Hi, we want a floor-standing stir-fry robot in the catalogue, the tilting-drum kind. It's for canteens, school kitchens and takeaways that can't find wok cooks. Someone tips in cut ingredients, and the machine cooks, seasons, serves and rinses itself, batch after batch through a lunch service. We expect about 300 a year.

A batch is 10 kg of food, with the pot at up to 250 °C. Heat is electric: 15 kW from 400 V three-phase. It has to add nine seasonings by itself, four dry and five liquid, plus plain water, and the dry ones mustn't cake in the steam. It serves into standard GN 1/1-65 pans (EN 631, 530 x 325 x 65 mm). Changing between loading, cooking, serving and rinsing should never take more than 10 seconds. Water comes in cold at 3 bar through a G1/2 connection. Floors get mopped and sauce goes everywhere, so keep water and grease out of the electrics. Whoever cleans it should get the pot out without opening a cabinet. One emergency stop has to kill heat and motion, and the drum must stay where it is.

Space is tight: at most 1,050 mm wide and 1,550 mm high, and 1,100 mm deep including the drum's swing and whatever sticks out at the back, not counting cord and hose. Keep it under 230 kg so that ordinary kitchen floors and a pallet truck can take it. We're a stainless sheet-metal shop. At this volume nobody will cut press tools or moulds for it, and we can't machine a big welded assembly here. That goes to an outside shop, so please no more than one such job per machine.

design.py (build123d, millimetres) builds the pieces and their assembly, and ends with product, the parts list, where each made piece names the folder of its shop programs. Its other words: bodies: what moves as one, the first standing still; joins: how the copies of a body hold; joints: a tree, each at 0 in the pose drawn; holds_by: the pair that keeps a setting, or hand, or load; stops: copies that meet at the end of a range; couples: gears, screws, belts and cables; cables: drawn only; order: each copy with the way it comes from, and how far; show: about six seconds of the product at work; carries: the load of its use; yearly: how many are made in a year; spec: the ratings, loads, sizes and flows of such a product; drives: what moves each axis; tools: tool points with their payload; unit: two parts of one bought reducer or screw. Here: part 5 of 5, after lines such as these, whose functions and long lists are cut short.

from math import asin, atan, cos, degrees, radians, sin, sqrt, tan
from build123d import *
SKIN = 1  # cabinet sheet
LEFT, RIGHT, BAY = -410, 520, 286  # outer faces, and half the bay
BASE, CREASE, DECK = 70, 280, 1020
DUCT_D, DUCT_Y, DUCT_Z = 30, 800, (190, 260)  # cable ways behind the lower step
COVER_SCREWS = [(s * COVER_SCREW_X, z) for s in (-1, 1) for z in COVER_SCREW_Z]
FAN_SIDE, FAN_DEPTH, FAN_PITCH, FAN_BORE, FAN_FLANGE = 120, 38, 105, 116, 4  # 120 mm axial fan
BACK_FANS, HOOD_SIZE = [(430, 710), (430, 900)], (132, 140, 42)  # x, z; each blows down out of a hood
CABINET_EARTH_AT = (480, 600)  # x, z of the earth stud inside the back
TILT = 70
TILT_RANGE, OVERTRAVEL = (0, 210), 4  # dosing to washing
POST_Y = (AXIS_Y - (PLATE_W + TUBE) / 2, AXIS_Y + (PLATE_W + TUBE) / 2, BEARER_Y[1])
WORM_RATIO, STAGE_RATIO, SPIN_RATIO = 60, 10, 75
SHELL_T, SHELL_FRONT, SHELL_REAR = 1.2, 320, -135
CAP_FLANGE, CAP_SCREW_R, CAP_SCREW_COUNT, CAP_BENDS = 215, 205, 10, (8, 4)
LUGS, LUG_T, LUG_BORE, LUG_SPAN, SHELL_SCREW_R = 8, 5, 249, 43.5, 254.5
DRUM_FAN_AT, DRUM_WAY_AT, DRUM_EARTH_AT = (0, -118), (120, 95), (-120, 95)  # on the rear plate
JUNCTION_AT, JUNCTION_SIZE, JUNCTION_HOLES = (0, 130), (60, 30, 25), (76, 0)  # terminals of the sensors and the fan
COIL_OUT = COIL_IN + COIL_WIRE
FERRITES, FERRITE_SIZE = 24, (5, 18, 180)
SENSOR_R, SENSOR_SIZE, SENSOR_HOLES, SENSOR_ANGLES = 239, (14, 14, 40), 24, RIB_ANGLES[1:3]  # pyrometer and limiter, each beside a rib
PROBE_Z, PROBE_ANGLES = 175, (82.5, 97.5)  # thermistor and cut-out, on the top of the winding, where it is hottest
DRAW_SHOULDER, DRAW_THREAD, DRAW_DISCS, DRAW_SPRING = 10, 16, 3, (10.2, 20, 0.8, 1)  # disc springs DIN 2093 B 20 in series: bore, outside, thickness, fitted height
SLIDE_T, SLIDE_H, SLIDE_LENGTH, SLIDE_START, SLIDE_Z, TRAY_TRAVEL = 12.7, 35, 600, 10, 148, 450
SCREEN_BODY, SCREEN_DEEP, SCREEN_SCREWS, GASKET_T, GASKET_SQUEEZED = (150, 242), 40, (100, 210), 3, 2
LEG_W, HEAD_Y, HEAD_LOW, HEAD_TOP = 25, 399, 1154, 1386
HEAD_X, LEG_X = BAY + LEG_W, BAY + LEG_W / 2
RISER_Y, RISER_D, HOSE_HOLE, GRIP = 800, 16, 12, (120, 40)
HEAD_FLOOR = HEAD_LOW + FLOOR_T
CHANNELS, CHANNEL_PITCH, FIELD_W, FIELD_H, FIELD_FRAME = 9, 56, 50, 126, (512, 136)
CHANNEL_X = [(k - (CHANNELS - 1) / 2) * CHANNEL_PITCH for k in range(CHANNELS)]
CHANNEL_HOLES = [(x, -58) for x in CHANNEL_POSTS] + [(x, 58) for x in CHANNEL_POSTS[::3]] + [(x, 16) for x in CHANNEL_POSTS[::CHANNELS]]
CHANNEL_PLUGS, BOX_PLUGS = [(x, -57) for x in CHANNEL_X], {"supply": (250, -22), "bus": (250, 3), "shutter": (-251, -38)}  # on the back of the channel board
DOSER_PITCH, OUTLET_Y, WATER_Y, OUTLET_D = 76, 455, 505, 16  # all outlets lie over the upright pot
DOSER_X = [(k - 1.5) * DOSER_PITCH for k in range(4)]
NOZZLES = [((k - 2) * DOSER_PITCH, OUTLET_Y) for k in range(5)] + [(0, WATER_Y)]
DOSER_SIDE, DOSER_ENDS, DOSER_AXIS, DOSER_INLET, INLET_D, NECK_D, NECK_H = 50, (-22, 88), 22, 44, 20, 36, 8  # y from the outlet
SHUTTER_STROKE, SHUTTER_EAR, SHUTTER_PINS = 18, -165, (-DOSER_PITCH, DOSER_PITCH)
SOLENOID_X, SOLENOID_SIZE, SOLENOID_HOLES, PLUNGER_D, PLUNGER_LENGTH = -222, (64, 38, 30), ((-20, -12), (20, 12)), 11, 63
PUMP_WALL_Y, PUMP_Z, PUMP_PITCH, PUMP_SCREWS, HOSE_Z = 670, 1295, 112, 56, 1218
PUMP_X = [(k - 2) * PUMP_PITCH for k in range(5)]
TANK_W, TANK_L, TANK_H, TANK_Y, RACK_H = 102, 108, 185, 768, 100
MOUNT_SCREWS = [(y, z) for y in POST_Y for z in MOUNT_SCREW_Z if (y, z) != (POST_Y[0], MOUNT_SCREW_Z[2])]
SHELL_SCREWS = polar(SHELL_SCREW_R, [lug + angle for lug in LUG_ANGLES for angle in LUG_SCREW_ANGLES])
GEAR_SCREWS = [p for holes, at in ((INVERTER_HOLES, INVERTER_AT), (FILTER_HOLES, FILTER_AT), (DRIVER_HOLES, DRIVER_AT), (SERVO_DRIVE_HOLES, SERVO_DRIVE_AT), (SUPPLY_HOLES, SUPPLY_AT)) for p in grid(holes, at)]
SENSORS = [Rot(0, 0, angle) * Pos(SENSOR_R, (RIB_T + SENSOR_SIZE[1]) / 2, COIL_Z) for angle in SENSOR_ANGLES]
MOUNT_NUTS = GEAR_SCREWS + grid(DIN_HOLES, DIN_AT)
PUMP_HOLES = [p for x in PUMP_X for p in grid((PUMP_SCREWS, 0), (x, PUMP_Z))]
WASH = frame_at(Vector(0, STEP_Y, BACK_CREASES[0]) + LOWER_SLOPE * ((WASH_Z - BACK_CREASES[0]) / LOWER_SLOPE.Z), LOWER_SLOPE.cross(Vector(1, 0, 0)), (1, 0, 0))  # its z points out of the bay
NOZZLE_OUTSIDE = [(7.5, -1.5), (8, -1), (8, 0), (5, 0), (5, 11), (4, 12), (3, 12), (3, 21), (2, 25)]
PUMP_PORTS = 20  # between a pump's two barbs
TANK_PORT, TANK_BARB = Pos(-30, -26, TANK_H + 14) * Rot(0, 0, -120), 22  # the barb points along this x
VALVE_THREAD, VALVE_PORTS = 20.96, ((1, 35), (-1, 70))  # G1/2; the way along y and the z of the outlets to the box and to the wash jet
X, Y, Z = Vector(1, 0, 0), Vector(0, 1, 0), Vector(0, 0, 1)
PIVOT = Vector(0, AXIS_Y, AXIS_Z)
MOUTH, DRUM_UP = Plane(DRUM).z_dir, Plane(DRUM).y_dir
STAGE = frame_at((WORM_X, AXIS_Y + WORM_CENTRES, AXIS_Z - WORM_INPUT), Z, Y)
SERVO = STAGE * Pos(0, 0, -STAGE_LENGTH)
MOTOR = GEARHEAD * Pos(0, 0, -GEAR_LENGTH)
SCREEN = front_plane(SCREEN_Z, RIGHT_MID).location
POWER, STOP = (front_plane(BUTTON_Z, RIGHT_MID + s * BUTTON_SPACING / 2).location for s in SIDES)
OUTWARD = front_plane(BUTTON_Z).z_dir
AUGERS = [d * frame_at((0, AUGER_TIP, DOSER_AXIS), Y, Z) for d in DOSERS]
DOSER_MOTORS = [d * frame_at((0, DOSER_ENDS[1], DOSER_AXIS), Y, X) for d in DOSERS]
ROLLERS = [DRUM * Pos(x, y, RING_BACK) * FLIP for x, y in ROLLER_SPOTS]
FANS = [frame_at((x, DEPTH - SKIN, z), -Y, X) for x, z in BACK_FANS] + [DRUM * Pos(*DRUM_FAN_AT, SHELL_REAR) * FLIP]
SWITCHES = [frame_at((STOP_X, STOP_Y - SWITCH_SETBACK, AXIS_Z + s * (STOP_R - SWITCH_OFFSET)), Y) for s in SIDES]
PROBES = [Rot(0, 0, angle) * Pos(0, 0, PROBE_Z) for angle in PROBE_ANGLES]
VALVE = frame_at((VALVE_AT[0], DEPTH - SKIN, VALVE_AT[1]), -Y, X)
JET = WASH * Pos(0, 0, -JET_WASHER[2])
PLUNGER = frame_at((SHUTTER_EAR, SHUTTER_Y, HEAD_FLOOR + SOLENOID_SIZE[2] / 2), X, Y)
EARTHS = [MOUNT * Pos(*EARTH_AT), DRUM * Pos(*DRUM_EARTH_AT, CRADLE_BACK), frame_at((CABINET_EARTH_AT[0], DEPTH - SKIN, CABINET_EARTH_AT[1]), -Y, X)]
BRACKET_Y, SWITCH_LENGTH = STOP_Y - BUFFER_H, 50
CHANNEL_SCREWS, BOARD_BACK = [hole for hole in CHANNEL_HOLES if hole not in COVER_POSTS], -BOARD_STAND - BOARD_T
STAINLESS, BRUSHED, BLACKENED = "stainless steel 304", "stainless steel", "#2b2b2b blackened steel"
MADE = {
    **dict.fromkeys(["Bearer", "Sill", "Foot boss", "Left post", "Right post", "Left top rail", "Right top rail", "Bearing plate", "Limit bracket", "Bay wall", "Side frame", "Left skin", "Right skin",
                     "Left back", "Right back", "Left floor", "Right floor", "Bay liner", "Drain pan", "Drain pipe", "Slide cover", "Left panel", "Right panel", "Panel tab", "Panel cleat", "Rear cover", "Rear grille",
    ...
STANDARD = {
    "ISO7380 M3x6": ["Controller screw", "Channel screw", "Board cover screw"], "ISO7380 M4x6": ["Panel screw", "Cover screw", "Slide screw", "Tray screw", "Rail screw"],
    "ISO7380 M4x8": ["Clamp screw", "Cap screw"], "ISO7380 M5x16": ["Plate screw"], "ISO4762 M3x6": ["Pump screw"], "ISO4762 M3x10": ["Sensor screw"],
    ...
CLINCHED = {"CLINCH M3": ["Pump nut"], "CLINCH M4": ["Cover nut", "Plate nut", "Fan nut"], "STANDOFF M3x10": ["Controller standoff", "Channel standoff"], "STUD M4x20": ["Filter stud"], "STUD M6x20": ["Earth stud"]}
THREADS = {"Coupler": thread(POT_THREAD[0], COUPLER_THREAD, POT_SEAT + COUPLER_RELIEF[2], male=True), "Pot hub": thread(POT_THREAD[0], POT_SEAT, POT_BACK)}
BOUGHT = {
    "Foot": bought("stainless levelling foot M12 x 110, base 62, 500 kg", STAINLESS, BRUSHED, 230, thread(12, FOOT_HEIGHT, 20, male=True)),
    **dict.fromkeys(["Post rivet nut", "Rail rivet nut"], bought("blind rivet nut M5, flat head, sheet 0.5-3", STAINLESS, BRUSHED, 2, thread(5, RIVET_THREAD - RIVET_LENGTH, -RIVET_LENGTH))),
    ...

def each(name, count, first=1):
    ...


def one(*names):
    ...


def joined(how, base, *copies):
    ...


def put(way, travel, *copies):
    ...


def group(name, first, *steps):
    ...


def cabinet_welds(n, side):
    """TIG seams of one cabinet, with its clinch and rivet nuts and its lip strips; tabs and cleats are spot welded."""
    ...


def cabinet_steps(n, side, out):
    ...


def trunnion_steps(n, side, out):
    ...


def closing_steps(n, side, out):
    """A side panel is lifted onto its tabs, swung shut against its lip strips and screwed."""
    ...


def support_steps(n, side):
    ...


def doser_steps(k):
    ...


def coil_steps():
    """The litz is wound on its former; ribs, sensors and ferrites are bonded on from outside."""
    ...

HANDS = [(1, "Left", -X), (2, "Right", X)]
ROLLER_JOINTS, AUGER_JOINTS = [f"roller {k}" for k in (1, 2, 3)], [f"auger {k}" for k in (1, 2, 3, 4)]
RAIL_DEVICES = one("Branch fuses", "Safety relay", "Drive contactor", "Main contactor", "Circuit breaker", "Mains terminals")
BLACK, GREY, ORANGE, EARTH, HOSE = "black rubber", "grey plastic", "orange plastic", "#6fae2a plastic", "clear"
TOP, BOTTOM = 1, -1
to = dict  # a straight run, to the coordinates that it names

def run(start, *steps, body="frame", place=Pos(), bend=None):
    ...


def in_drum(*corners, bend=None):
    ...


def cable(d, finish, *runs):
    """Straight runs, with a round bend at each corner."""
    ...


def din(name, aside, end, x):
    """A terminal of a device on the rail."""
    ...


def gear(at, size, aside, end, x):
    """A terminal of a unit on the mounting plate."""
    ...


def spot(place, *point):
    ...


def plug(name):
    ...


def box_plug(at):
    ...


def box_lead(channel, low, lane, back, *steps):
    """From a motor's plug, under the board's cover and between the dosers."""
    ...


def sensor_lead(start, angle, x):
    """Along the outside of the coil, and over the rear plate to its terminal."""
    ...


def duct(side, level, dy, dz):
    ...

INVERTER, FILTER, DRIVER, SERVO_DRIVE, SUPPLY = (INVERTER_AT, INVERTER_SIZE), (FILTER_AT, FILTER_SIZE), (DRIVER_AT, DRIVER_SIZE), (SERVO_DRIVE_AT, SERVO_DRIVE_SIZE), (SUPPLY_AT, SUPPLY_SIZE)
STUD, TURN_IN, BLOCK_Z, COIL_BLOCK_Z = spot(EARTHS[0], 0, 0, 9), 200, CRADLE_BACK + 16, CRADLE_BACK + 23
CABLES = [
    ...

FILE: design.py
    cable(5, BLACK, run(din("breaker", -23, TOP, 380), to(z=660), to(x=430), to(y=494), to(x=360), din("fuses", 0, TOP, 360))),  # breaker to the fuse of the supply
    cable(5, BLACK, run(din("fuses", 0, BOTTOM, 360), to(z=495), to(y=355), to(x=395), to(z=415), to(x=348), gear(*SUPPLY, 37, TOP, 348))),  # 230 V to the supply
    cable(5, EARTH, run(din("terminals", -23, TOP, STUD.X), to(z=675), to(y=STUD.Y, z=705), STUD - Z * 3)),  # earth of the mounting plate
    cable(5, EARTH, run(din("terminals", 22, BOTTOM, 380), to(z=540), to(y=825), to(x=CABINET_EARTH_AT[0]), spot(EARTHS[2], 0, 0, 9) - Z * 3)),  # earth of the cabinet
    cable(7, GREY, run(gear(*SUPPLY, -23, TOP, 346), to(z=725), to(y=555), din("drive contactor", -1, TOP, 346))),  # 24 V to the drive contactor
    cable(6, GREY, run(gear(*SUPPLY, -33, TOP, 346), to(z=740), to(y=610), to(x=395), to(z=795), plug("supply"))),  # 24 V to the controller
    cable(7, GREY, run(din("drive contactor", -1, BOTTOM, 370), to(z=530), to(y=485), din("fuses", -9, BOTTOM, 370))),  # drive rail to the fuse of the spin driver
    cable(7, GREY, run(din("fuses", -9, TOP, 346), to(z=670), to(y=435), to(z=520), to(y=385), gear(*DRIVER, 25, TOP, 346))),  # 24 V to the spin driver
    cable(4, GREY, run(din("drive contactor", 9, BOTTOM, 350), to(z=540), to(y=535), to(x=410), to(z=645), to(x=360), gear(*SERVO_DRIVE, 10, BOTTOM, 360))),  # drive rail to the servo drive's brake output
    cable(6, GREY, run(din("drive contactor", 14, BOTTOM, 365), to(z=510), to(y=785), to(x=410), to(z=805), to(x=LEG_X, y=RISER_Y - 2.75), to(z=DECK - SKIN)),  # drive rail to the box
          run((LEG_X, RISER_Y - 2.75, HEAD_FLOOR), to(z=1185), to(y=640), to(x=250), to(y=box_plug(BOX_PLUGS["supply"]).Y), box_plug(BOX_PLUGS["supply"]))),
    cable(5, GREY, run(plug("box"), to(x=365), to(y=RISER_Y + 3.25), to(x=LEG_X), (LEG_X, RISER_Y + 3.25, DECK - SKIN)),  # bus to the box
          run((LEG_X, RISER_Y + 3.25, HEAD_FLOOR), to(z=1195), to(y=630), to(x=260), to(y=box_plug(BOX_PLUGS["bus"]).Y), to(z=1258), box_plug(BOX_PLUGS["bus"]))),
    cable(6, GREY, run(plug("screen"), to(x=405), to(z=730), to(y=495), to(z=773.5), spot(SCREEN, 2, -60, -SCREEN_DEEP))),  # screen
    cable(4, GREY, run(plug("power button"), to(x=380), to(z=730), to(x=348), to(y=280), to(z=618.7), spot(POWER, 0, 0, -35))),  # power button
    cable(5, BLACK, run(din("relay", 0, TOP, 338), to(z=660), to(y=455), to(z=552), to(y=100), to(z=617.6), to(x=458), spot(STOP, 0, 0, -47))),  # stop button
    cable(5, GREY, run(din("relay", 0, TOP, 370), to(z=740), to(y=630), to(z=795), plug("safety"))),  # safety relay
    cable(3, BLACK, run(din("relay", 0, BOTTOM, 385), to(z=545), to(y=545), din("drive contactor", -11, BOTTOM, 385))),  # coil of the drive contactor
    cable(3, BLACK, run(din("relay", -5, BOTTOM, 375), to(z=545), to(x=340), to(y=620), to(x=385), din("contactor", 17, BOTTOM, 385))),  # coil of the main contactor
    cable(5, BLACK, run(spot(SWITCHES[0], 0, 0, -SWITCH_LENGTH - 8), to(y=220), to(z=257), to(y=DUCT_Y - 7), duct(-1, 1, -7, -3)),  # lower limit switch
          run(duct(1, 1, -7, -3), to(x=355), to(z=795), to(x=390), to(y=680), plug("low limit"))),
    cable(5, BLACK, run(spot(SWITCHES[1], 0, 0, -SWITCH_LENGTH - 8), to(y=210), to(z=251), to(y=DUCT_Y, z=253), duct(-1, 1, 0, -7)),  # upper limit switch
          run(duct(1, 1, 0, -7), to(x=362), to(z=760), to(x=378, y=695), to(z=795), plug("high limit"))),
    cable(5, BLACK, run(spot(VALVE, -15, -30, 32), to(x=-400), to(y=DUCT_Y + 7, z=257), duct(-1, 1, 7, -3)),  # water valves
          run(duct(1, 1, 7, -3), to(x=390), to(y=772), to(z=730), to(y=710), to(z=795), plug("valve"))),
    cable(3, BLACK, run(plug("low fan"), to(x=358), to(z=830), to(y=820), to(z=BACK_FANS[0][1]), spot(FANS[0], -FAN_SIDE / 2, 0, 14))),  # lower fan
    cable(3, BLACK, run(plug("high fan"), to(x=358), to(z=925), to(y=820), to(z=BACK_FANS[1][1]), spot(FANS[1], -FAN_SIDE / 2, 0, 14))),  # upper fan
    cable(4, GREY, run(plug("drives"), to(x=380), to(z=925), to(x=350), to(y=525), gear(*SERVO_DRIVE, 0, TOP, 350))),  # bus to the servo drive
    cable(4, GREY, run(gear(*SERVO_DRIVE, 0, TOP, 375), to(z=920), to(y=620), to(z=660), to(y=650), to(x=440), gear(*INVERTER, 40, TOP, 440))),  # bus to the inverter
    cable(4, GREY, run(gear(*INVERTER, -105, TOP, 400), to(z=505), to(x=340), to(y=405), gear(*DRIVER, 45, TOP, 340))),  # bus to the spin driver
    cable(8, HOSE, run(spot(VALVE, 0, 35, VALVE_PORTS[0][1]), to(z=860), to(x=-LEG_X, y=RISER_Y, z=960)),  # water
          run((-LEG_X, RISER_Y, HOSE_Z - 11), to(y=635), to(x=0), to(y=WATER_Y), to(z=HEAD_LOW + NOZZLE_OUTSIDE[-1][1]))),
    cable(8, HOSE, run(spot(VALVE, 0, -35, VALVE_PORTS[1][1]), to(z=350), to(y=DUCT_Y, z=312), to(z=DUCT_Z[1] + 6), duct(-1, 1, 0, 6)),  # water to the wash jet
          run((-200, DUCT_Y, DUCT_Z[1] + 6), to(x=-100, z=spot(JET, 0, 0, 55).Z), spot(JET, 0, 0, 55), spot(JET, 0, 0, NOZZLE_OUTSIDE[-1][1]))),
    *[sensor_lead([spot(sensor, 0, 0, -SENSOR_SIZE[2] / 2)], angle + 2.3, x) for sensor, angle, x in zip(SENSORS, SENSOR_ANGLES, (22, -22))],  # pyrometer and pot limiter
    *[sensor_lead([spot(probe, COIL_OUT + 4, 0, 0), spot(probe, SENSOR_R + 4, 0, -20)], angle, x) for probe, angle, x in zip(PROBES, PROBE_ANGLES, (8, -8))],  # thermistor and cut-out
    cable(3, BLACK, in_drum((FAN_SIDE / 2, DRUM_FAN_AT[1], SHELL_REAR - 15), to(x=DRUM_WAY_AT[0] + 5), to(y=DRUM_WAY_AT[1] - 5), to(z=BLOCK_Z), to(x=90), to(x=65, y=JUNCTION_AT[1] - 8),  # drum fan
                            to(x=JUNCTION_AT[0] + JUNCTION_SIZE[0] / 2))),
    cable(3, BLACK, run(box_plug(BOX_PLUGS["shutter"]), to(z=HEAD_FLOOR + SOLENOID_SIZE[2]))),  # solenoid
    *[box_lead(k, low, lane, 626 + 4 * k, to(x=DOSER_X[k], z=HEAD_FLOOR + DOSER_AXIS), spot(DOSER_MOTORS[k], 0, 0, 70))
      for k, (low, lane) in enumerate(((1194, CHANNEL_X[0]), (1194, CHANNEL_X[1]), (1194, -84), (1185, 68)))],  # dosers
    *[box_lead(k + 4, 1194, lane, 625, *[to(x=x + 12, z=1198)] * (abs(x + 12 - lane) > 21), (x + 12, 625, PUMP_Z - 9))
      for k, (x, lane) in enumerate(zip(PUMP_X, (-8, 8, 84, CHANNEL_X[7], PUMP_X[4] + 12)))],  # pumps
    *[cable(7, HOSE, run(spot(Pos(x, TANK_Y, HEAD_FLOOR) * TANK_PORT, TANK_BARB, 0, 0), to(x=x - 59, y=PUMP_WALL_Y + 22), to(z=PUMP_Z - 65), to(x=x - PUMP_PORTS / 2), to(z=PUMP_Z - 38)))
      for x in PUMP_X],  # tanks to pumps
    *[cable(7, HOSE, run((x + PUMP_PORTS / 2, PUMP_WALL_Y + 22, PUMP_Z - 38), to(z=HOSE_Z), to(y=650), to(x=nozzle[0], y=605), to(y=nozzle[1]), to(z=HEAD_LOW + NOZZLE_OUTSIDE[-1][1])))
      for x, nozzle in zip(PUMP_X, NOZZLES)],  # pumps to nozzles
]

product = {
    "name": "Tilting-drum stir-fry robot",
    "yearly": 300,
    "pieces": {
        **{name: {"folder": name.lower().replace(" ", "_"), "material": material, "finish": finish, **({"threads": THREADS[name]} if name in THREADS else {})} for name, (material, finish) in MADE.items()},
        **{name: {"bought": size, "material": STAINLESS, "finish": BRUSHED} for size, names in STANDARD.items() for name in names},
        **{name: {"bought": size, "material": "stainless steel 420", "finish": BRUSHED} for size, names in CLINCHED.items() for name in names},
        **BOUGHT,
    },
    "bodies": {
        "frame": ["Bearer-1"],
        "drum": [*one("Cradle", "Rear plate", "Shell", "Ring gasket", "Front ring", "Labyrinth ring", "Rear cap", "Cap gasket", "Left trunnion", "Right trunnion", "Drive key", "Stop lever", "Lever circlip",
                      "Worm wheel", "Drive circlip", "Left reel", "Right reel", "Reel set screw", "Spindle housing", "Spindle seal", "Outer spacer", "Housing circlip", "Gearhead case", "Spin motor stator", "Spin brake",
                      "Heat barrier", "Coil former", "Induction coil", "Coil thermistor", "Coil cut-out", "Pyrometer", "Pot limiter", "Drum grommet", "Drum terminal block", "Coil terminal block"),
                 "Fan frame-3", "Fan rotor-3", *each("Fan screw", 4, 9), "Earth stud-2", "Earth washer-2", "Earth nut-2",
                 *[copy for name, count in {"Trunnion hub": 2, "Trunnion nut": 2, "Hub key": 4, "Tilt bearing inner ring": 2, "Reel screw": 2, "Shell lug": LUGS, "Shell screw": len(SHELL_SCREWS), "Roller stud": 3,
                                            "Roller nut": 3, "Cap screw": CAP_SCREW_COUNT, "Vent collar": 4, "Breather": 4, "Housing screw": 6, "Spindle bearing outer ring": 2, "Motor screw": 4,
                                            "Coil support": LUGS, "Ferrite bar": FERRITES, "Sensor screw": 4, "Terminal block screw": 4}.items() for copy in each(name, count)]],
        "pot": [*one("Pot", "Rim", "Blade", "Pot hub", "Coupler", "Spindle", "Draw screw", "Inner spacer", "Spindle locknut", "Gearhead carrier"), *each("Draw washer", DRAW_DISCS), *each("Spindle bearing inner ring", 2)],
        "spin rotor": one("Spin motor rotor", "Gearhead sun"),
        "worm": one("Worm", "Planetary stage carrier"),
        "tilt rotor": one("Servo rotor", "Planetary stage sun"),
        **{name: [f"Guide roller-{k}"] for k, name in enumerate(ROLLER_JOINTS, 1)},
        **{name: [f"Auger-{k}", f"Auger set screw-{k}", f"Doser motor shaft-{k}"] for k, name in enumerate(AUGER_JOINTS, 1)},
        "tray": [*one("Tray", "Tray front", "Drain plate"), *each("Drain plate pin", 2), *each("Slide inner rail", 2), *each("Tray screw", 6)],
        "shutter": one("Shutter", "Solenoid plunger", "Plunger nut"),
        "stop button": ["Stop button-1"],
        "power button": ["Power button-1"],
    },
    "joins": [
        *[join for n, side, _ in HANDS for join in cabinet_welds(n, side)],
        ["Rear grille-1", "Bay liner-1", "weld"],  # in stitches along its foot
        *joined("weld", "Drain pan-1", "Bay liner-1", "Drain pipe-1"), *joined("weld", "Tray-1", "Tray front-1", *each("Drain plate pin", 2)), ["Drain plate-1", "Tray-1", "rests"],
        ["Rear plate-1", "Cradle-1", "weld"], *joined("weld", "Shell-1", *each("Shell lug", LUGS)), *joined("weld", "Right back-1", *each("Fan hood", 2)),  # in stitches
        *joined("weld", "Cradle-1", *each("Trunnion hub", 2)), *joined("weld", "Shell-1", "Rear plate-1", *each("Trunnion hub", 2)), *joined("weld", "Pot-1", *one("Rim", "Blade", "Pot hub")),  # all round
        ["Labyrinth ring-1", "Front ring-1", "weld"], *joined("weld", "Rear cap-1", *each("Vent collar", 4)), ["Torque pin-1", "Bearing plate-2", "weld"],
        *[[f"Breather-{k}", f"Vent collar-{k}", "press"] for k in (1, 2, 3, 4)], ["Torque bush-1", "Torque bracket-1", "press"], *joined("press", "Right back-1", *each("Fan nut", 8)),
        *joined("glue", "Coil former-1", *one("Heat barrier", "Induction coil")),  # with high-temperature silicone
        *joined("glue", "Induction coil-1", *one("Coil thermistor", "Coil cut-out"), *each("Coil support", LUGS), *each("Ferrite bar", FERRITES)),
        *joined("press", "Left trunnion-1", *each("Hub key", 2)), *joined("press", "Right trunnion-1", *each("Hub key", 2, 3), "Drive key-1"),
        *[[f"Trunnion seal-{n}", f"Splash collar-{n}", "press"] for n in (1, 2)], ["Spindle seal-1", "Spindle housing-1", "press"],
        *joined("press", "Spindle-1", *each("Spindle bearing inner ring", 2)),
        *[[f"Collar gasket-{n}", f"Bay wall-{n}", "glue"] for n in (1, 2)],  # self-adhesive
        ["Power button lamp-1", "Power button body-1", "glue"],  # potted by the button's maker
        ["Lever circlip-1", "Left trunnion-1", "snap"], ["Drive circlip-1", "Right trunnion-1", "snap"], ["Housing circlip-1", "Spindle housing-1", "snap"], ["Drum grommet-1", "Rear plate-1", "snap"],
        *joined("snap", "Bay wall-1", *each("Duct grommet", 2)), *joined("snap", "Bay wall-2", *each("Duct grommet", 2, 3)), *joined("snap", "DIN rail-1", *RAIL_DEVICES),
        *[[nut, f"Right post-{POST_Y.index(y) + 1}", "crimp"] for nut, (y, _) in zip(each("Post rivet nut", len(MOUNT_SCREWS)), MOUNT_SCREWS)],
        *[[f"Deck grommet-{n}", f"{side} skin-1", "snap"] for n, side, _ in HANDS], *joined("snap", "Box floor-1", *each("Box grommet", 2)), *joined("snap", "Pump wall-1", *each("Hose grommet", 5)),
        *joined("press", "Mounting plate-1", "Earth stud-1", *each("Controller standoff", 4), *each("Plate nut", len(MOUNT_NUTS))), ["Earth stud-2", "Rear plate-1", "press"],
        ["Cabinet earth stud-1", "Right back-1", "weld"], *joined("press", "Right floor-1", *each("Filter stud", 4)), *joined("press", "Pump wall-1", *each("Pump nut", len(PUMP_HOLES))),
        *joined("crimp", "Water valve-1", *each("Valve clip", 2)), *[[clip, stem, "crimp"] for clip, stem in zip(each("Nozzle clip", 7), [*each("Nozzle", 6), "Wash jet-1"])],
        *joined("weld", "Box shell-1", *one("Box back", "Box floor", "Window mask"), *each("Lid ledge", 4)), *joined("weld", "Box floor-1", *one("Pump wall", "Tank rack"), *each("Doser pin", 8), *each("Shutter pin", 2)),
        *joined("press", "Window mask-1", *each("Channel standoff", len(CHANNEL_HOLES))), *joined("glue", "Window mask-1", "Window-1", *each("Light guide", CHANNELS)), ["Window pane-1", "Window-1", "glue"],
        *[["Lid-1", ledge, "rests"] for ledge in each("Lid ledge", 4)], *joined("rests", "Box floor-1", *each("Tank", 5), *each("Doser body", 4)),
    ],
    "joints": [
        {"name": "tilt", "type": "hinge", "on": "frame", "moves": "drum", "at": PIVOT, "axis": X, "range": [angle - TILT for angle in TILT_RANGE]},
        {"name": "spin", "type": "hinge", "on": "drum", "moves": "pot", "at": PIVOT, "axis": MOUTH},
        {"name": "spin rotor", "type": "hinge", "on": "drum", "moves": "spin rotor", "at": MOTOR.position, "axis": MOUTH},
        {"name": "worm", "type": "hinge", "on": "frame", "moves": "worm", "at": STAGE.position, "axis": Z},
        {"name": "tilt rotor", "type": "hinge", "on": "frame", "moves": "tilt rotor", "at": SERVO.position, "axis": Z},
        *[{"name": name, "type": "hinge", "on": "drum", "moves": name, "at": place.position, "axis": MOUTH} for name, place in zip(ROLLER_JOINTS, ROLLERS)],
        *[{"name": name, "type": "hinge", "on": "frame", "moves": name, "at": place.position, "axis": Y} for name, place in zip(AUGER_JOINTS, AUGERS)],
        {"name": "shutter", "type": "slide", "on": "frame", "moves": "shutter", "at": PLUNGER.position, "axis": -X, "range": [0, SHUTTER_STROKE]},
        {"name": "tray", "type": "slide", "on": "frame", "moves": "tray", "at": [0, 0, SLIDE_Z], "axis": -Y, "range": [0, TRAY_TRAVEL], "holds_by": "hand"},
        {"name": "stop button", "type": "slide", "on": "frame", "moves": "stop button", "at": STOP.position, "axis": -OUTWARD, "range": [0, 5], "holds_by": ["Stop button-1", "Stop button body-1"]},
        # The power button does not latch: the spring inside it pushes it back
        {"name": "power button", "type": "slide", "on": "frame", "moves": "power button", "at": POWER.position, "axis": -OUTWARD, "range": [0, 2], "holds_by": ["Power button-1", "Power button body-1"]},
    ],
    "stops": [{"joint": "shutter", "at": end, "between": ["Shutter-1", "Shutter pin-1"]} for end in (0, SHUTTER_STROKE)],
    "couples": [
        {"follows": "worm", "drive": "tilt", "ratio": WORM_RATIO, "between": ["Worm-1", "Worm wheel-1"], "unit": True},
        {"follows": "tilt rotor", "drive": "worm", "ratio": STAGE_RATIO, "between": ["Planetary stage sun-1", "Planetary stage carrier-1"], "unit": True},
        {"follows": "spin rotor", "drive": "spin", "ratio": SPIN_RATIO, "between": ["Gearhead sun-1", "Gearhead carrier-1"], "unit": True},
        *[{"follows": name, "drive": "spin", "between": [f"Guide roller-{k}", "Pot-1"], "friction": True} for k, name in enumerate(ROLLER_JOINTS[1:], 2)],
    ],
    # Tilt: 0.64 N m x 600 at 55% gives 210 N m, of which the reducer is rated for 130. Spin: 0.64 N m x 75 at 75%. The drives limit the peaks to what the gears bear.
    # The servo drive trips, and backs off, when the torque passes what the load asks by 30 N m, which is 70 N at the rim.
    "drives": [
        {"joint": "tilt", "by": ["Servo stator-1", "Servo rotor-1"], "rated": 130, "peak": 200, "speed": 30, "brake": True},
        {"joint": "spin", "by": ["Spin motor stator-1", "Spin motor rotor-1"], "rated": 36, "peak": 50, "speed": 240, "brake": True},
        *[{"joint": name, "by": [f"Doser motor-{k}", f"Doser motor shaft-{k}"], "rated": 0.6, "peak": 1.2, "speed": 360} for k, name in enumerate(AUGER_JOINTS, 1)],
        {"joint": "shutter", "by": ["Solenoid-1", "Solenoid plunger-1"], "rated": 8, "peak": 20, "speed": 100},
    ],
    "tools": [{"on": "Pot-1", "at": PIVOT + MOUTH * 130 - DRUM_UP * 150, "payload_kg": 10}],
    "carries": [{"on": ["Pot-1"], "newtons": 100}, {"on": ["Tray-1"], "newtons": 120}],
    "cables": CABLES,
    "order": [
        {"put": ["Bearer-1"]}, put(Y, 30, "Sill-1", "Sill-2"), put(Y, 30, "Bearer-2"), put(Z, 60, *each("Foot boss", 4)), put(Z, 30, *each("Left post", 3), *each("Right post", 3)),
        *[put(out, 220, f"Bearing plate-{n}") for n, _, out in HANDS], put(Z, 30, *one("Left top rail", "Right top rail")), put(-X, 80, *each("Limit bracket", 2)),
        put(X, 220, "Torque pin-1"), *[put(out, 30, f"{side} saddle-1") for _, side, out in HANDS],
        put(Z, 1000, *each("Bay wall", 2)), group("pan", "Drain pan-1", put(-Z, 50, "Drain pipe-1")), put(Z, 1000, "@pan"), put(Z, 1000, "Bay liner-1"), put(Z, 150, "Rear grille-1"), put(-Y, 750, *each("Slide cover", 2)),
        *[step for hand in HANDS for step in cabinet_steps(*hand)],
        put(-Z, 30, *each("Filter stud", 4)), put(-Z, 140, *each("Foot", 4)), *[{"put": [f"Foot nut-{n}", f"Foot nut-{n + 2}"], "path": [Z * 40, out * 160]} for n, _, out in HANDS],
        *[put(out, 250, *each("Duct grommet", 2, 2 * n - 1)) for n, _, out in HANDS],
        *[{"put": one(name), "path": [-Plane(WASH).z_dir * 30, -Y * 800]} for name in ("Jet washer", "Wash jet")],
        *[{"put": [copy], "path": [Plane(WASH).z_dir * 30, Y * 80]} for copy in ("Nozzle nut-7", "Nozzle clip-7")],
        group("tray", "Tray-1", put(-Y, 20, "Tray front-1"), put(Z, 20, *each("Drain plate pin", 2)),
              *[step for n, _, out in HANDS for step in (put(out, 30, f"Slide outer rail-{n}", f"Slide inner rail-{n}"), put(-out, 30, *each("Tray screw", 3, 3 * n - 2)))], put(Z, 60, "Drain plate-1")),
        put(-Y, 750, "@tray"), *[put(out, 250, *each("Slide screw", 3, 3 * n - 2)) for n, _, out in HANDS],
        group("screen", one("Touch screen", "Glass bed", "Screen glass"), put(-OUTWARD, 60, "Screen gasket-1")), put(OUTWARD, 120, "@screen"),
        {"put": each("Screen clamp", 2), "path": [-OUTWARD * 60, X * 220]}, {"put": each("Clamp screw", 4), "path": [-OUTWARD * 60, X * 220]},
        put(OUTWARD, 80, *one("Power button body", "Power button lamp", "Power button")), put(OUTWARD, 90, *one("Stop button body", "Stop button")),
        *[{"put": [copy], "path": [-OUTWARD * 110, X * 220]} for copy in one("Power button nut", "Stop button nut", "Stop button contacts")],
        group("spindle unit", "Spindle housing-1", put(-MOUTH, 110, "Spindle seal-1"), put(-MOUTH, 100, "Spindle bearing outer ring-1", "Spindle bearing inner ring-1"),
              put(-MOUTH, 80, *one("Inner spacer", "Outer spacer")), put(-MOUTH, 50, "Spindle bearing outer ring-2", "Spindle bearing inner ring-2"), put(-MOUTH, 40, "Housing circlip-1"),
              put(MOUTH, 100, "Spindle-1"), put(-MOUTH, 40, "Spindle locknut-1")),
        group("cap", "Rear cap-1", *[put(out, 30, *each(name, 2, 2 * n - 1)) for name in ("Vent collar", "Breather") for n, _, out in HANDS]),
        group("drum", "Cradle-1", put(-MOUTH, 20, "Rear plate-1"), put(MOUTH, 200, "Shell-1"), *[{"put": [f"Trunnion hub-{n}"], "path": [-out * 60, MOUTH * 360]} for n, _, out in HANDS],
              put(MOUTH, 20, *each("Shell lug", LUGS)), put(-MOUTH, 30, "Earth stud-2"), put(MOUTH, 460, "Earth washer-2"), put(MOUTH, 460, "Earth nut-2"), put(-MOUTH, 20, "Drum grommet-1"),
              put(-MOUTH, 70, "@spindle unit"), put(MOUTH, 480, *each("Housing screw", 6)), put(MOUTH, 460, *one("Drum terminal block", "Coil terminal block")),
              put(MOUTH, 460, *each("Terminal block screw", 4)), put(-MOUTH, 90, "Fan frame-3", "Fan rotor-3"), put(-MOUTH, 90, *each("Fan screw", 4, 9)),
              put(-MOUTH, 60, *one("Gearhead case", "Gearhead carrier", "Gearhead sun")), put(-MOUTH, 50, *one("Spin motor stator", "Spin motor rotor", "Spin brake")), put(-MOUTH, 200, *each("Motor screw", 4)),
              put(-MOUTH, 260, "Cap gasket-1"), put(-MOUTH, 260, "@cap"), put(-MOUTH, 290, *each("Cap screw", CAP_SCREW_COUNT))),
        put(-Y, 900, "@drum"),  # still empty and on a stand, so that the trunnions are entered in sight, and the cables laid, through its mouth
        *[step for hand in HANDS for step in trunnion_steps(*hand)],
        put(-X, 80, "Stop lever-1"), put(-X, 80, "Lever circlip-1"),
        *[{"put": each(name, 2, first), "path": [way * far, -X * 90]} for name, first, way, far in
          (("Buffer", 1, Y, 5), ("Buffer screw", 1, -Y, 20), ("Limit switch", 1, -Y, 30), ("Switch nut", 1, Y, 22), ("Switch nut", 3, -Y, 45))],
        put(-X, 80, "Left reel-1"), put(-X, 80, *each("Reel screw", 2)),
        *[step for n, side, _ in HANDS for step in support_steps(n, side)],
        group("electrics", "Mounting plate-1", put(-X, 30, "Earth stud-1", *each("Controller standoff", 4), *each("Plate nut", len(MOUNT_NUTS))),
              put(X, 30, "Earth washer-1"), put(X, 30, "Earth nut-1"), put(X, 20, "Controller board-1"), put(X, 30, *each("Controller screw", 4)),
              put(X, 30, "DIN rail-1"), put(X, 30, *each("Rail screw", 2)), put(X, 30, *RAIL_DEVICES),
              put(X, 90, *one("Induction inverter", "Mains filter", "Spin driver", "Servo drive", "Power supply")), put(X, 150, *each("Unit screw", len(GEAR_SCREWS)))),
        put(X, 220, *each("Post rivet nut", len(MOUNT_SCREWS))), put(X, 220, "@electrics"), put(X, 220, *each("Plate screw", len(MOUNT_SCREWS))),

        {"put": each("Air filter", 2), "path": [Z * 45, X * 200]}, {"put": each("Filter nut", 4), "path": [Z * 32, X * 200]}, *[{"put": [copy], "path": [-Y * 70, X * 80]} for copy in ("Earth washer-3", "Earth nut-3")],
        group("torque arm", "Torque bracket-1", put(-X, 20, "Torque bush-1")),
        group("reducer", one("Worm reducer case", "Worm wheel", "Worm"), put(-X, 20, "@torque arm"), put(-X, 80, *each("Reducer screw", 4))),
        put(X, 240, "@reducer"), put(X, 60, "Drive circlip-1"), group("reel", "Right reel-1", put(MOUTH, 20, "Reel set screw-1")), put(X, 60, "@reel"),
        *[{"put": copies, "path": [-Z * drop, X * 160]} for copies, drop in ((one("Planetary stage case", "Planetary stage carrier", "Planetary stage sun"), 40), (each("Stage screw", 4), 95),
                                                                            (one("Servo stator", "Servo rotor", "Servo brake", "Servo encoder"), 40), (each("Servo screw", 4), 155))],
        put(Y, 30, "Mains gland-1"), {"put": ["Gland nut-1"], "path": [-Y * 20, X * 60, -Y * 50, X * 140]},
        *[{"put": [f"Fan frame-{k}", f"Fan rotor-{k}"], "path": [-Y * 105, X * 160]} for k in (1, 2)], {"put": each("Fan screw", 8), "path": [-Y * 60, X * 160]},
        group("valve", "Water valve-1", put(Z, 30, "Valve clip-1"), put(-Z, 30, "Valve clip-2")), {"put": ["@valve"], "path": [-Y * 70, -X * 80]}, put(Y, 40, "Valve nut-1"),
        group("coil", "Coil former-1", *coil_steps()),
        group("front ring", "Front ring-1", put(MOUTH, 20, "Labyrinth ring-1"), *[put(-MOUTH, 30, f"Roller stud-{k}", f"Guide roller-{k}") for k in (1, 2, 3)], put(MOUTH, 50, *each("Roller nut", 3))),
        group("pot", "Pot-1", put(-MOUTH, 20, "Pot hub-1"), put(MOUTH, 440, "Blade-1"), put(MOUTH, 40, "Rim-1")),
        *[put(MOUTH, 480, *copies) for copies in (["Coupler-1"], *[[disc] for disc in each("Draw washer", DRAW_DISCS)], ["Draw screw-1"], ["@coil"], ["Heat barrier-1"], ["Ring gasket-1"], ["@front ring"],
                                                 each("Shell screw", len(SHELL_SCREWS)), ["@pot"])],
        *[step for k in (1, 2, 3, 4) for step in doser_steps(k)],
        group("mask", "Window mask-1", put(-Y, 20, *each("Channel standoff", len(CHANNEL_HOLES)))),
        group("pump wall", "Pump wall-1", put(-Y, 20, *each("Pump nut", len(PUMP_HOLES)))),
        group("shutter", one("Solenoid", "Solenoid plunger"), put(X, 20, "Shutter-1"), put(X, 20, "Plunger nut-1")),
        group("box", "Box floor-1", put(-Z, 20, *each("Doser pin", 8), *each("Shutter pin", 2)), put(Z, 20, "@pump wall"), put(Z, 20, "Tank rack-1"), put(-Y, 460, "Box shell-1"), put(Y, 20, "Box back-1"),
              put(Z, 240, "@mask"), put(Z, 50, *each("Lid ledge", 4)), put(-Y, 20, "Window-1"), put(-Y, 20, "Window pane-1"),
              {"put": ["@shutter"], "path": [Z * 12, Y * 40, Z * 240]}, put(-Z, 20, *each("Solenoid screw", 2)),
              *[{"put": copies, "path": [Y * 26, Z * 200]} for copies in (each("Light guide", CHANNELS), ["Channel board-1"], each("Channel screw", len(CHANNEL_SCREWS)), each("Cover standoff", 4),
                                                                         ["Board cover-1"], each("Board cover screw", 4))],
              put(-Z, 40, *each("Nozzle", 6)), put(Z, 250, *each("Nozzle nut", 6)), put(Z, 250, *each("Nozzle clip", 6)), put(-Z, 20, *each("Box grommet", 2)),
              {"put": each("Hose grommet", 5), "path": [-Y * 40, Z * 190]}, {"put": each("Dosing pump", 5), "path": [Y * 60, Z * 130]}, {"put": each("Pump screw", 10), "path": [Y * 35, Z * 110]}),
        put(Z, 30, "@box"), put(Z, 250, *each("Box screw", 6)), *[put(Z, 250, f"@doser {k}") for k in (1, 2, 3, 4)], put(Z, 250, *each("Tank", 5)), put(Z, 30, "Lid-1"),
        put(Y, 80, "Rear cover-1"), put(Y, 20, *each("Cover screw", len(COVER_SCREWS))),
        *[step for hand in HANDS for step in closing_steps(*hand)],
    ],
    "show": [
        {"move": {"tilt": -TILT, "spin": 120}, "seconds": 1.2}, {"move": {"shutter": SHUTTER_STROKE, "spin": 160}, "seconds": 0.2},
        {"move": {"spin": 300, **dict.fromkeys(AUGER_JOINTS, 270)}, "seconds": 0.8, "steady": True}, {"move": {"shutter": 0, "spin": 340}, "seconds": 0.2},
        {"move": {"tilt": 2, "spin": 540}, "seconds": 1.2}, {"move": {"spin": 780}, "seconds": 1, "steady": True}, {"move": {"tilt": 80, "spin": 900}, "seconds": 1.2},
        {"move": {"tilt": TILT_RANGE[1] - TILT, "spin": 1020}, "seconds": 1}, {"move": {"spin": 1200}, "seconds": 0.8, "steady": True}, {"move": {"tilt": 0, "spin": 1440}, "seconds": 2},
    ],
    "spec": {"size": [RIGHT - LEFT, None, HEAD_TOP], "grams": 204000, "volts": 400, "watts": 15000, "hot": {"Pot-1": 250}, "mates": [["Water valve-1", "G1/2"]],
             "flows": [{"of": "water", "bar": 3, "in": spot(VALVE, 0, 0, -20), "out": out, "bore": 2.5} for out in ([0, WATER_Y, HEAD_LOW], spot(JET, 0, 0, -3))]},
}
